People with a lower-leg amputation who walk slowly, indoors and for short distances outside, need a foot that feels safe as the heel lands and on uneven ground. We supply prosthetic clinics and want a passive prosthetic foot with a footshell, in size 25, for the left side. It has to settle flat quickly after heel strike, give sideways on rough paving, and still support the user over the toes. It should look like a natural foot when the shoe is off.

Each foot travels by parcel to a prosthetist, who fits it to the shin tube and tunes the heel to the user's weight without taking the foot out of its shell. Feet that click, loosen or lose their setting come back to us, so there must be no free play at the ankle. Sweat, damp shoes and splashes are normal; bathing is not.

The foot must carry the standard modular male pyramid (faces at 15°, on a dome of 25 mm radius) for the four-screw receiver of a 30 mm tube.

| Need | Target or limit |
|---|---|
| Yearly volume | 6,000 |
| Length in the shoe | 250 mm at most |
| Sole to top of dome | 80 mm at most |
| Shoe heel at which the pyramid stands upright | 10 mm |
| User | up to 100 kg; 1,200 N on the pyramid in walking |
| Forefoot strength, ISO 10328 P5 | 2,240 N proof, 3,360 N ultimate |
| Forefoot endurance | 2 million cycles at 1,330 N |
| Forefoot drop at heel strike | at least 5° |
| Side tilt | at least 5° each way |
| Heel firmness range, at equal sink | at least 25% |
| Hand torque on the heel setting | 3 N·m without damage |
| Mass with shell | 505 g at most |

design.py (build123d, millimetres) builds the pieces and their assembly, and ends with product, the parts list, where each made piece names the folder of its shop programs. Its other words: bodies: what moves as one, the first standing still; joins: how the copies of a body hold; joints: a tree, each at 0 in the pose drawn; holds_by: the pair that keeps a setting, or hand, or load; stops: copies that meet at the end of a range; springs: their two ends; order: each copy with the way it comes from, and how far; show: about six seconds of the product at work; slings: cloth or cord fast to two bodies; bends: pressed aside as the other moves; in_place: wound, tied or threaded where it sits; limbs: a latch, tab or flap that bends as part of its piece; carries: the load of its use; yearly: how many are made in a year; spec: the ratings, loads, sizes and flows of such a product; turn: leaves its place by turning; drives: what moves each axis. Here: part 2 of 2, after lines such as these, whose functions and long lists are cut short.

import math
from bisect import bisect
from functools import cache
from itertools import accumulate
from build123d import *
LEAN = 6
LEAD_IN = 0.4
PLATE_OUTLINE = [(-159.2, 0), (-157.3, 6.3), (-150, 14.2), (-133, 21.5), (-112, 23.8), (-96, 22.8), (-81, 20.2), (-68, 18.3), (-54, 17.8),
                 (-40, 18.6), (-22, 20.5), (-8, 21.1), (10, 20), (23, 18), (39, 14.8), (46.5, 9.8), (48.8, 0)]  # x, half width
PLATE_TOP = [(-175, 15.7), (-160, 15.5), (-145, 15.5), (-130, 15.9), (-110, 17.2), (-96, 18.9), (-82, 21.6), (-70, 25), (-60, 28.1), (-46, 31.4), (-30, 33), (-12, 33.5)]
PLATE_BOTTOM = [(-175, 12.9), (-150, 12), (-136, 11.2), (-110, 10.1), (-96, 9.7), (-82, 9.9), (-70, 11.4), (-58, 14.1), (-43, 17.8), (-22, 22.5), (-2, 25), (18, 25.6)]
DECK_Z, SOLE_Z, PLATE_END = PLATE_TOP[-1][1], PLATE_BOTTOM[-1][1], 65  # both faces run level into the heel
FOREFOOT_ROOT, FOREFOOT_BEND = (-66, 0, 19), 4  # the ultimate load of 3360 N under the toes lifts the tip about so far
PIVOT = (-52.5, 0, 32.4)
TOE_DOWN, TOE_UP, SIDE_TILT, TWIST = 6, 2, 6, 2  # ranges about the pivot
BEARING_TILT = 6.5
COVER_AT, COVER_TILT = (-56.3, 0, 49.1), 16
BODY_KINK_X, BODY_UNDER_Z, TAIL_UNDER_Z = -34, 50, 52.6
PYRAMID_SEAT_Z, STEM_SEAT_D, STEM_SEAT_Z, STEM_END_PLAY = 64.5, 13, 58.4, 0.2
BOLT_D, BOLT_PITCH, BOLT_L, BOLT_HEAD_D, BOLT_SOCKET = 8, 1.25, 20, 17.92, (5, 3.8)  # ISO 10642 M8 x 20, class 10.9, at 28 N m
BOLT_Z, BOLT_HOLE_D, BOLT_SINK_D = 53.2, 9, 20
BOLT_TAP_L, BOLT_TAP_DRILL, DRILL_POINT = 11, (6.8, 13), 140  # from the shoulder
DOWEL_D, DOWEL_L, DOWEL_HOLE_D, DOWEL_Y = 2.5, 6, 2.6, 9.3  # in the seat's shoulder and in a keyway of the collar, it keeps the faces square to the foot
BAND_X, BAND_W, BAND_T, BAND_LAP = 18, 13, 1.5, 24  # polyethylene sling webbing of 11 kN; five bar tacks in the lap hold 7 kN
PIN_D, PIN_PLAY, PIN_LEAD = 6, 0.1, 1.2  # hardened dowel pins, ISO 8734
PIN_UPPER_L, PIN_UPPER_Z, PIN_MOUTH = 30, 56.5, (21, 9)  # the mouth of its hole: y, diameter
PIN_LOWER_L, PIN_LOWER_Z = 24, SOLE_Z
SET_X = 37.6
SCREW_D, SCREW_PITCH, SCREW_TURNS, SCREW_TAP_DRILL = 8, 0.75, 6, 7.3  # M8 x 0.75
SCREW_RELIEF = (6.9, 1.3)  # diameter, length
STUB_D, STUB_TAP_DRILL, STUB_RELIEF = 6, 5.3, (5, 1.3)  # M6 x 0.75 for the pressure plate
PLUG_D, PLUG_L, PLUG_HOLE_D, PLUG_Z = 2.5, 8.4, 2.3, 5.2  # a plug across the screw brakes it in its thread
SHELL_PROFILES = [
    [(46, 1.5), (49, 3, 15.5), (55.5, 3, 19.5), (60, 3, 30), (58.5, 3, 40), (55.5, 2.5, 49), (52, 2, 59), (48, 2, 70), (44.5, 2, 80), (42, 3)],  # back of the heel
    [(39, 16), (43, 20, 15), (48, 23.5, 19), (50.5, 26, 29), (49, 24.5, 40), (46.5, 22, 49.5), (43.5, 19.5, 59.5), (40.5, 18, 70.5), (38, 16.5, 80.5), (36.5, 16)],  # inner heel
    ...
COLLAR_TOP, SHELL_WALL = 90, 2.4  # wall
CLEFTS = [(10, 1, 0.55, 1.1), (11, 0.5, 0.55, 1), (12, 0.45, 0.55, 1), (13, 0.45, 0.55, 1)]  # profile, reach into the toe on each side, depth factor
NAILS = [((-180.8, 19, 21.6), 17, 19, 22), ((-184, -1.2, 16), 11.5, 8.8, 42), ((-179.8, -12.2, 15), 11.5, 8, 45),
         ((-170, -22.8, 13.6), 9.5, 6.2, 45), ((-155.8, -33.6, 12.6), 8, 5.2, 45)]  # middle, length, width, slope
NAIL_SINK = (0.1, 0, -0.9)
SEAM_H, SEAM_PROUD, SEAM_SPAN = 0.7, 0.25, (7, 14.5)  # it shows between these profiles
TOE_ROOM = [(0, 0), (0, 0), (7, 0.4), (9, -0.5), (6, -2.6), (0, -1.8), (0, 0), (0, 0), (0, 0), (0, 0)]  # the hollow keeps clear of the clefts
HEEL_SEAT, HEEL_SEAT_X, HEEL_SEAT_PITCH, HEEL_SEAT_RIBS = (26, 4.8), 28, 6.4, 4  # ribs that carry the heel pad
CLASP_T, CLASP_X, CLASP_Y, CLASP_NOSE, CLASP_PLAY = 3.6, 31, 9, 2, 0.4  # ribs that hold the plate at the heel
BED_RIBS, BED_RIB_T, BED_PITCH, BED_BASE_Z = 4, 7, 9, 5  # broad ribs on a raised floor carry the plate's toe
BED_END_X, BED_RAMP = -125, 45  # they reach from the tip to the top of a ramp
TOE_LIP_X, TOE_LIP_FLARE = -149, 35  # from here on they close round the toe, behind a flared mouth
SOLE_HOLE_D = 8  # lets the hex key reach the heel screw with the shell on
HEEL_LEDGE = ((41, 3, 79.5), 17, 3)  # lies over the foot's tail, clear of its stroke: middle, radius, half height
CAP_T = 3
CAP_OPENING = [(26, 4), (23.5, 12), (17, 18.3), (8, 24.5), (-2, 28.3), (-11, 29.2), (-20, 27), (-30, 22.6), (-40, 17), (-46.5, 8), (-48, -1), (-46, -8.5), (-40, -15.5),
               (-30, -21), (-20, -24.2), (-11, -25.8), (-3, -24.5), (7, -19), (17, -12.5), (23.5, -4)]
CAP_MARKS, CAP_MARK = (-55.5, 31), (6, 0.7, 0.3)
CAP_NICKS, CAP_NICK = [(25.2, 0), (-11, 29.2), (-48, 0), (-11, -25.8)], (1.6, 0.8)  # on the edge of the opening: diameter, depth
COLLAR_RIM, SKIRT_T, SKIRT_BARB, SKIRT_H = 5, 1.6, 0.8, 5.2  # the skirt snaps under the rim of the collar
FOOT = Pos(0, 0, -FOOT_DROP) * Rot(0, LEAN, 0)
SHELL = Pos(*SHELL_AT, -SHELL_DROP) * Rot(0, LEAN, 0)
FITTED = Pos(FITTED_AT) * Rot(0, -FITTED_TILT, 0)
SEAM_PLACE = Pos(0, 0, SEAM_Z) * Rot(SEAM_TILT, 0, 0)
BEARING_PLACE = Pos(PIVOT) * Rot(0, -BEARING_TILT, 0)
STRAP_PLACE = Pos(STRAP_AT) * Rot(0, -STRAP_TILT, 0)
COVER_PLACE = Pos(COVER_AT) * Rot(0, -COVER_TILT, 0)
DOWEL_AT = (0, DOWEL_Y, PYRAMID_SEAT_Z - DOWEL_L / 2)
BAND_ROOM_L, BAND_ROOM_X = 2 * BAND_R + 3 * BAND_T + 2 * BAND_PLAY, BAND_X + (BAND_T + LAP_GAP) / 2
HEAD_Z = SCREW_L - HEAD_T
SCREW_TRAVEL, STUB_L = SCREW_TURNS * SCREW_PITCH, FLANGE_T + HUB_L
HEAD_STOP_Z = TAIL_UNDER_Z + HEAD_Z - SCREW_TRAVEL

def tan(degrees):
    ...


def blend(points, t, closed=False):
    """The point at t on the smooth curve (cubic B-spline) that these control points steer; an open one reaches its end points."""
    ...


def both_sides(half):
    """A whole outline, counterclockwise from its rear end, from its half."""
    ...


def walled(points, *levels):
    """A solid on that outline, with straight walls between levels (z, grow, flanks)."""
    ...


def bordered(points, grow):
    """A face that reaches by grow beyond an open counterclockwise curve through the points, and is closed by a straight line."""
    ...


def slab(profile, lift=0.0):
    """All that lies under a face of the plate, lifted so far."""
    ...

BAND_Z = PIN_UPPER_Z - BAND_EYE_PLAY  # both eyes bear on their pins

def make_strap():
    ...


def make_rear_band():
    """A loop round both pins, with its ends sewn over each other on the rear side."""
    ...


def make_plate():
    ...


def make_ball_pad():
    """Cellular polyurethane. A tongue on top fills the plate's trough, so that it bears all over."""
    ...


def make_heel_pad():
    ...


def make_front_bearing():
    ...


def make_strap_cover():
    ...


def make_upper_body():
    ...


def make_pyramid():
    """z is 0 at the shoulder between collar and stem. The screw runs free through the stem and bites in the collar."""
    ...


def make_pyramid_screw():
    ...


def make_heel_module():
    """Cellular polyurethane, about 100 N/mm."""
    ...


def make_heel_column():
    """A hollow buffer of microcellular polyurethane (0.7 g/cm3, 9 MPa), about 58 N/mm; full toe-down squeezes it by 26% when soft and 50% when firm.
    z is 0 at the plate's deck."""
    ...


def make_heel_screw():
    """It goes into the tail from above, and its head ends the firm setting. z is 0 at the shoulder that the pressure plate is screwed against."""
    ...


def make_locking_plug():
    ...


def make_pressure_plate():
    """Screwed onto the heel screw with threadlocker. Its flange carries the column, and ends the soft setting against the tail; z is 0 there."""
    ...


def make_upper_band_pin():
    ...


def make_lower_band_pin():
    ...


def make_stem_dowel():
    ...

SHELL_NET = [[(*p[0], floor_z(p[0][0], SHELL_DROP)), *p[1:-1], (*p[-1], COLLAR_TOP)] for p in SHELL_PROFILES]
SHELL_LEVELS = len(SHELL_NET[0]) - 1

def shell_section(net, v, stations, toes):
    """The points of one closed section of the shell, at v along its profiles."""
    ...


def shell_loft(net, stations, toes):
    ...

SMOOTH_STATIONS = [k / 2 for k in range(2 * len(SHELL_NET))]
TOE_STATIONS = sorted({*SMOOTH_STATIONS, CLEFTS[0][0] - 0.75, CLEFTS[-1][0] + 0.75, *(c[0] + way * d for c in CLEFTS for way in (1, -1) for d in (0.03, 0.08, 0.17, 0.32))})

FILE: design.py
def toe_seam():
    """The fine ridge that the mould's parting leaves round the toes."""
    points = []
    for u in (u for u in TOE_STATIONS if SEAM_SPAN[0] - 0.5 <= u <= SEAM_SPAN[1] + 0.25):
        profile = [Plane(SEAM_PLACE).to_local_coords(Vector(shell_section(SHELL_NET, k / 20, [u], True)[0])) for k in range(20, 90)]
        low, high = next((a, b) for a, b in zip(profile, profile[1:]) if b.Z > 0)
        points.append(low + (high - low) * (low.Z / (low.Z - high.Z)))
    with BuildPart() as seam:
        extrude(bordered(points, SEAM_PROUD), SEAM_H / 2, both=True)
    return seam.part


@cache
def shell_outside():
    """The skin with its five toes, their sunken nails and the seam."""
    skin = shell_loft(SHELL_NET, TOE_STATIONS, True)
    with BuildPart() as nails:
        for middle, length, width, slope in NAILS:
            bed = Plane(Pos(middle) * Rot(0, -slope, 0))
            for height, grow in ((-0.3 * width, -0.15 * width), (0.3 * width, 0.1 * width)):
                with BuildSketch(bed.offset(height)):
                    Ellipse(length / 2 + grow, width / 2 + grow)
            loft()
        add(Pos(NAIL_SINK) * skin, mode=Mode.SUBTRACT)
    with BuildPart() as outside:
        add(skin)
        add(nails.part, mode=Mode.SUBTRACT)
        add(SEAM_PLACE * toe_seam())
    return outside.part


def inner_point(i, k):
    """The control point of the hollow that lies one wall inside point k of profile i."""
    p = lambda di, dk: Vector(SHELL_NET[(i + di) % len(SHELL_NET)][min(max(k + dk, 0), SHELL_LEVELS)])
    along, up = ((b - p(0, 0)).normalized() + (p(0, 0) - a).normalized() if a != p(0, 0) != b else b - a for a, b in ((p(-1, 0), p(1, 0)), (p(0, -1), p(0, 1))))
    inward = up.cross(along).normalized()
    if k == 0:
        return p(0, 0) + Vector(0, 0, SHELL_WALL)
    if k == SHELL_LEVELS:
        lowered = p(0, 0) - up * (SHELL_WALL / up.Z)
        return lowered + Vector(inward.X, inward.Y, 0) * (SHELL_WALL / (inward.X ** 2 + inward.Y ** 2))
    toe = CLEFTS[0][0] - 1 <= i <= CLEFTS[-1][0] + 1
    return p(0, 0) + inward * SHELL_WALL + Vector(TOE_ROOM[k][0], 0, TOE_ROOM[k][1]) * toe


def collar_outline(per_profile=2):
    return [blend([p[-1] for p in SHELL_PROFILES], k / per_profile, closed=True) for k in range(per_profile * len(SHELL_PROFILES))]


def heel_clasp():
    """Four ribs with ramps, and noses that snap over the plate; the rear two pass on either side of the column."""
    catch = DECK_Z + CLASP_PLAY
    with BuildPart() as clasp:
        with BuildSketch(Plane.XY.offset(SOLE_Z - 12)):
            with Locations((SET_X, 0)), GridLocations(0, 2 * CLASP_Y, 1, 2):
                Rectangle(40, CLASP_T, align=(Align.MIN, Align.CENTER))
            with Locations((CLASP_X, 0)):
                Rectangle(CLASP_T, 70)
        extrude(amount=36)
        add(walled(both_sides(PLATE_OUTLINE), (SOLE_Z - 13, 20), (SOLE_Z, 0), (catch, 0), (catch + 0.5, -CLASP_NOSE), (catch + 2.5, -CLASP_NOSE), (catch + 17, 14)), mode=Mode.SUBTRACT)
    return clasp.part


def toe_bed():
    """The plate's toe slides up a ramp into a pocket of its own shape, which takes the load of toe-off at 1.6 MPa and holds it in front, at both sides and from above."""
    front, low, middle, high = -200, -8, 13, 30
    width, ramp_x, mouth_x = (BED_RIBS - 1) * BED_PITCH + BED_RIB_T, BED_END_X - 2, TOE_LIP_X - 4
    with BuildPart() as pocket:
        add(walled(both_sides(PLATE_OUTLINE), (low, -CLASP_PLAY), (high, -CLASP_PLAY)))
        with BuildSketch(Plane((TOE_LIP_X, 0, low))):
            Rectangle(50, width + 4, align=(Align.MIN, Align.CENTER))
        extrude(amount=high - low)
        add(slab(PLATE_TOP, CLASP_PLAY), mode=Mode.INTERSECT)
        add(slab(PLATE_BOTTOM), mode=Mode.SUBTRACT)
    with BuildPart() as bed:
        with BuildSketch(Plane.XZ):
            Polygon((front, low), (ramp_x + (middle - low) / tan(BED_RAMP), low), (ramp_x, middle), (mouth_x, middle),
                    (mouth_x + (high - middle) / tan(TOE_LIP_FLARE), high), (front, high), align=None)
        extrude(amount=width / 2, both=True)
        with BuildSketch(Plane((TOE_LIP_X, 0, BED_BASE_Z))):
            with GridLocations(0, BED_PITCH, 1, BED_RIBS - 1):
                Rectangle(120, BED_PITCH - BED_RIB_T)
        extrude(amount=high, mode=Mode.SUBTRACT)
        add(pocket.part, mode=Mode.SUBTRACT)
    return bed.part


@cache
def shell_last():
    """The hollow, with its neck through the collar's rim."""
    net = [[tuple(inner_point(i, k)) for k in range(SHELL_LEVELS + 1)] for i in range(len(SHELL_NET))]
    middle, reach, half = HEEL_LEDGE
    with BuildPart() as last:
        add(shell_loft(net, SMOOTH_STATIONS, False))
        add(walled(collar_outline(), (COLLAR_TOP - SHELL_WALL - 1, -COLLAR_RIM), (COLLAR_TOP + 20, 0.3 - COLLAR_RIM)))
        with Locations(middle):
            Torus(reach - half, half, mode=Mode.SUBTRACT)
            Cylinder(reach - half, 1.8 * half, mode=Mode.SUBTRACT)
        with BuildSketch(Plane(FITTED * FOOT.inverse())):
            with Locations((HEEL_SEAT_X, 0)), GridLocations(0, HEEL_SEAT_PITCH, 1, HEEL_SEAT_RIBS):
                SlotOverall(*HEEL_SEAT)
        extrude(amount=14, dir=(0, 0, -1), mode=Mode.SUBTRACT)
        add(FITTED * heel_clasp(), mode=Mode.SUBTRACT)
        add(FITTED * toe_bed(), mode=Mode.SUBTRACT)
    return last.part


def sole_hole():
    """In line with the heel screw, through the sole and the heel's seat."""
    with BuildPart() as hole:
        with BuildSketch(Plane((FITTED * Pos(SET_X, 0, -2)).position)):
            Circle(SOLE_HOLE_D / 2)
        extrude(amount=16, taper=1)
    return hole.part


def make_footshell():
    with BuildPart() as shell:
        add(shell_outside())
        add(shell_last(), mode=Mode.SUBTRACT)
        add(sole_hole(), mode=Mode.SUBTRACT)
    return shell.part


def make_cap():
    collar, catch, skirt = collar_outline(), -SHELL_WALL - 0.3, -COLLAR_RIM - 0.05
    with BuildPart() as cap:
        add(walled(collar, (-SKIRT_H, skirt - LEAD_IN), (catch - 0.8, skirt + SKIRT_BARB), (catch - 0.3, skirt + SKIRT_BARB), (catch, skirt), (1, skirt)))
        add(walled(collar, (-SKIRT_H - 1, skirt - SKIRT_T + 0.1), (2, skirt - SKIRT_T)), mode=Mode.SUBTRACT)
        add(walled(collar, (0, 0), (CAP_T - 0.4, -0.1), (CAP_T, -0.45)))
        add(walled(CAP_OPENING, (-0.1, 0.05), (CAP_T - 0.3, 0), (CAP_T + 0.3, 0.6)), mode=Mode.SUBTRACT)
        with BuildSketch(Plane.XY.offset(CAP_T)):
            with Locations([(x, 0) for x in CAP_MARKS]):
                SlotOverall(*CAP_MARK[:2])
        extrude(amount=-CAP_MARK[2], mode=Mode.SUBTRACT)
        with Locations([(x, y, CAP_T) for x, y in CAP_NICKS]):
            Hole(CAP_NICK[0] / 2, CAP_NICK[1])
    return cap.part


if __name__ == "__main__":
    assembly = Compound(children=[
        FOOT * make_plate(),  # Plate-1
        FOOT * make_ball_pad(),  # Ball pad-1
        FOOT * make_heel_pad(),  # Heel pad-1
        FOOT * BEARING_PLACE * make_front_bearing(),  # Front bearing-1
        FOOT * make_heel_module(),  # Heel module-1
        FOOT * Pos(SET_X, 0, DECK_Z) * make_heel_column(),  # Heel column-1
        FOOT * make_upper_body(),  # Upper body-1
        FOOT * Pos(0, 0, PYRAMID_SEAT_Z) * make_pyramid(),  # Pyramid-1
        FOOT * Pos(0, 0, BOLT_Z) * Rot(180, 0, 0) * make_pyramid_screw(),  # Pyramid screw-1
        FOOT * Pos(DOWEL_AT) * make_stem_dowel(),  # Stem dowel-1
        FOOT * Pos(SET_X, 0, TAIL_UNDER_Z) * make_heel_screw(),  # Heel screw-1
        FOOT * Pos(SET_X, 0, TAIL_UNDER_Z + PLUG_Z) * Rot(90, 0, 0) * make_locking_plug(),  # Locking plug-1
        FOOT * Pos(SET_X, 0, TAIL_UNDER_Z) * make_pressure_plate(),  # Pressure plate-1
        FOOT * STRAP_PLACE * make_strap(),  # Strap-1
        FOOT * COVER_PLACE * make_strap_cover(),  # Strap cover-1
        FOOT * Pos(BAND_X, 0, BAND_Z) * make_rear_band(),  # Rear band-1
        FOOT * Pos(BAND_X, -PIN_UPPER_L / 2, PIN_UPPER_Z) * Rot(-90, 0, 0) * make_upper_band_pin(),  # Upper band pin-1
        FOOT * Pos(BAND_ROOM_X, -PIN_LOWER_L / 2, PIN_LOWER_Z) * Rot(-90, 0, 0) * make_lower_band_pin(),  # Lower band pin-1
        SHELL * make_footshell(),  # Footshell-1
        SHELL * Pos(0, 0, COLLAR_TOP) * make_cap(),  # Cap-1
    ])


def at(x, y, z):
    """A point of the foot, as it stands."""
    return list((FOOT * Pos(x, y, z)).position)


def way(x, y, z, tilt=0):
    """A direction of the foot, or of a part of it that is tilted nose down."""
    return list((Rot(0, LEAN - tilt, 0) * Pos(x, y, z)).position)


UP, DOWN = way(0, 0, 1), way(0, 0, -1)

product = {
    "name": "Multiaxial prosthetic foot with footshell",
    "yearly": 6000,
    "pieces": {
        "Plate": {"folder": "plate", "material": "aluminium 7075-T6", "finish": "#2b2d2d anodised aluminium"},
        "Ball pad": {"folder": "ball_pad", "material": "foam", "finish": "#22201d rubber"},
        "Heel pad": {"folder": "heel_pad", "material": "rubber", "finish": "#1f1f1d rubber"},
        "Front bearing": {"folder": "front_bearing", "material": "rubber", "finish": "#b5372e plastic"},
        "Heel module": {"folder": "heel_module", "material": "foam", "finish": "#1f1f1d rubber"},
        "Heel column": {"folder": "heel_column", "material": "foam", "finish": "#1f1f1d plastic"},
        "Upper body": {"folder": "upper_body", "material": "aluminium 6061-T6", "finish": "#cbc4c1 anodised aluminium",
                       "threads": [{"male": False, "d": SCREW_D, "pitch": SCREW_PITCH, "from": [SET_X, 0, TAIL_UNDER_Z], "to": [SET_X, 0, HEAD_STOP_Z]}]},
        "Pyramid": {"folder": "pyramid", "material": "stainless steel 420", "finish": "stainless steel",
                    "threads": [{"male": False, "d": BOLT_D, "pitch": BOLT_PITCH, "from": [0, 0, 0], "to": [0, 0, BOLT_TAP_L]}]},
        "Pyramid screw": {"bought": f"ISO10642 M{BOLT_D}x{BOLT_L}", "finish": "zinc steel"},
        "Stem dowel": {"bought": f"ISO2338 {DOWEL_D}x{DOWEL_L}", "finish": "stainless steel"},
        "Heel screw": {"folder": "heel_screw", "material": "stainless steel 304", "finish": "blackened steel",
                       "threads": [{"male": True, "d": SCREW_D, "pitch": SCREW_PITCH, "from": [0, 0, 0], "to": [0, 0, HEAD_Z - SCREW_RELIEF[1]]},
                                   {"male": True, "d": STUB_D, "pitch": SCREW_PITCH, "from": [0, 0, -STUB_L], "to": [0, 0, -STUB_RELIEF[1]]}]},
        "Locking plug": {"bought": f"polyurethane cord {PLUG_D} x {PLUG_L}, 90 Shore A", "material": "rubber", "finish": "black rubber"},
        "Pressure plate": {"folder": "pressure_plate", "material": "stainless steel 303", "finish": "blackened steel",
                           "threads": [{"male": False, "d": STUB_D, "pitch": SCREW_PITCH, "from": [0, 0, 0], "to": [0, 0, -STUB_L]}]},
        "Strap": {"folder": "strap", "material": "fabric", "finish": "#d6d4d6 fabric"},
        "Strap cover": {"folder": "strap_cover", "material": "ASA", "finish": "#67625f plastic"},
        "Rear band": {"folder": "rear_band", "material": "fabric", "finish": "black fabric"},
        "Upper band pin": {"bought": f"hardened dowel pin {PIN_D} m6 x {PIN_UPPER_L}, stainless steel C1, ISO 8734", "material": "hardened stainless steel, 50 HRC",
                           "finish": "stainless steel", "grams": 6.6},
        "Lower band pin": {"bought": f"hardened dowel pin {PIN_D} m6 x {PIN_LOWER_L}, stainless steel C1, ISO 8734", "material": "hardened stainless steel, 50 HRC",
                           "finish": "stainless steel", "grams": 5.3},
        "Footshell": {"folder": "footshell", "material": "TPU", "finish": "#d0a07e plastic"},
        "Cap": {"folder": "cap", "material": "TPU", "finish": "#e3b7a2 plastic"},
    },
    "bodies": {
        "plate": ["Plate-1"],
        "upper body": ["Upper body-1", "Pyramid-1", "Pyramid screw-1", "Stem dowel-1", "Strap cover-1", "Upper band pin-1"],
        "heel screw": ["Heel screw-1", "Locking plug-1", "Pressure plate-1", "Heel column-1"],
    },
    "joins": [
        ["Pyramid-1", "Upper body-1", "press"],  # the screw has threadlocker
        ["Stem dowel-1", "Upper body-1", "glue"],
        ["Strap cover-1", "Upper body-1", "glue"],
        ["Upper band pin-1", "Upper body-1", "glue"],
        ["Lower band pin-1", "Plate-1", "glue"],
        ["Locking plug-1", "Heel screw-1", "press"],
        ["Heel column-1", "Pressure plate-1", "glue"],
        ["Front bearing-1", "Plate-1", "glue"],
        ["Ball pad-1", "Plate-1", "glue"],
        ["Heel pad-1", "Plate-1", "glue"],
        ["Heel module-1", "Plate-1", "glue"],
        ["Cap-1", "Footshell-1", "snap"],
    ],
    "joints": [
        # No ball: the nose rocks on the elastomer bearing inside the strap. Toe-up is the give of bearing and taut band under the load of rollover,
        # and the stiffening elastomers end the other ways
        {"name": "ankle", "type": "ball", "on": "plate", "moves": "upper body", "at": at(*PIVOT), "axis": UP,
         "range": {"lean": [-TOE_DOWN, TOE_UP], "tilt": [-SIDE_TILT, SIDE_TILT], "turn": [-TWIST, TWIST]}, "holds_by": "load"},
        {"name": "heel setting", "type": "screw", "on": "upper body", "moves": "heel screw", "at": at(SET_X, 0, TAIL_UNDER_Z), "axis": DOWN,
         "pitch": SCREW_PITCH, "range": [0, 360 * SCREW_TURNS], "holds_by": ["Locking plug-1", "Upper body-1"]},
    ],
    "stops": [{"joint": "heel setting", "at": 0, "between": ["Pressure plate-1", "Upper body-1"]},
              {"joint": "heel setting", "at": 360 * SCREW_TURNS, "between": ["Heel screw-1", "Upper body-1"]}],
    "drives": [],  # passive: no motor, supply, board or cable; the user's weight moves ankle and forefoot, a hex key the heel screw
    # The plate bends along its whole length from the toe to the rear band, not at one root
    "limbs": [{"name": "forefoot", "of": "Plate-1", "box": [[-165, -30, 5], [FOREFOOT_ROOT[0], 30, 30]], "at": FOREFOOT_ROOT, "axis": [0, 1, 0],
               "range": [0, FOREFOOT_BEND], "with": ["Ball pad-1"]}],
    "slings": [["Strap-1", "plate", "upper body"], ["Rear band-1", "plate", "upper body"]],
    "bends": [["Front bearing-1", "Upper body-1"], ["Heel column-1", "Plate-1"], ["Locking plug-1", "Upper body-1"]],
    # The module is preloaded against the rear band. A heel that sinks 6.4 mm (4.5 degrees) carries 680 N when soft and 970 N when firm
    "springs": [{"copy": "Heel module-1", "from": ["plate", at(0, 0, DECK_Z)], "to": ["upper body", at(0, 0, BODY_UNDER_Z)]}],
    "order": [
        {"put": ["Plate-1"]},
        {"group": "anchor", "steps": [
            {"put": ["Rear band-1"]},
            {"put": ["Lower band pin-1"], "from": [0, 1, 0], "travel": 30}]},
        {"put": ["@anchor"], "from": DOWN, "travel": 45},  # the stiff loop then stands upright on the plate
        {"put": ["Front bearing-1"], "from": way(0, 0, 1, BEARING_TILT), "travel": 20},
        {"put": ["Heel module-1"], "from": UP, "travel": 35},
        {"group": "screw", "steps": [
            {"put": ["Heel screw-1"]},
            {"put": ["Locking plug-1"], "from": [0, 1, 0], "travel": 15}]},
        {"group": "upper", "steps": [
            {"put": ["Upper body-1"]},
            {"put": ["Stem dowel-1"], "from": UP, "travel": 20},
            {"put": ["Pyramid-1"], "from": UP, "travel": 25},  # the ram holds it square by its faces
            {"put": ["Pyramid screw-1"], "from": DOWN, "travel": 30},
            {"put": ["@screw"], "from": UP, "travel": 25},
            {"put": ["Pressure plate-1"], "from": DOWN, "travel": 15},  # a collet holds its hub against the hex key
            {"put": ["Heel column-1"], "from": DOWN, "travel": 15}]},
        {"put": ["@upper"], "from": UP, "travel": 50},
        {"put": ["Upper band pin-1"], "from": [0, 1, 0], "travel": 45},  # a press holds the heel squeezed, with the band's eye against the pocket's roof
        {"put": ["Strap-1"], "in_place": "wound"},  # a strapping head draws it to 700 N and welds it
        {"put": ["Strap cover-1"], "from": way(0, 0, 1, COVER_TILT), "travel": 15},
        {"put": ["Ball pad-1", "Heel pad-1"], "from": DOWN, "travel": 20},
        {"put": ["Footshell-1"], "from": [0, 1, 0], "travel": 40},
        {"put": ["Cap-1"], "from": UP, "travel": 20},
    ],

    "show": [
        {"move": {"ankle.lean": -TOE_DOWN}, "seconds": 0.8},  # heel strike
        {"move": {"ankle.lean": TOE_UP}, "seconds": 0.9},  # rollover, against the rear band
        {"move": {"forefoot": FOREFOOT_BEND / 2}, "seconds": 0.5},  # toe-off
        {"move": {"ankle.lean": 0, "forefoot": 0}, "seconds": 0.5},  # swing
        {"move": {"ankle.tilt": SIDE_TILT}, "seconds": 0.5},  # uneven ground
        {"move": {"ankle.tilt": -SIDE_TILT}, "seconds": 0.8},
        {"move": {"ankle.tilt": 0, "ankle.turn": TWIST}, "seconds": 0.5},
        {"move": {"ankle.turn": -TWIST}, "seconds": 0.5},
        {"move": {"ankle.turn": 0}, "seconds": 0.3},
        {"move": {"heel setting": 180 * SCREW_TURNS}, "seconds": 1},  # a firmer heel
    ],
    "carries": [{"on": ["Pyramid-1"], "newtons": 1200}],  # a user of 100 kg, walking
    "spec": {"grams": 320 + 185,  # foot and shell
             "loads": [{"on": "Pyramid-1", "newtons": 1200, "way": [0, 0, -1]}, {"joint": "heel setting", "newton_metres": 3}]},  # a hand on the hex key
}
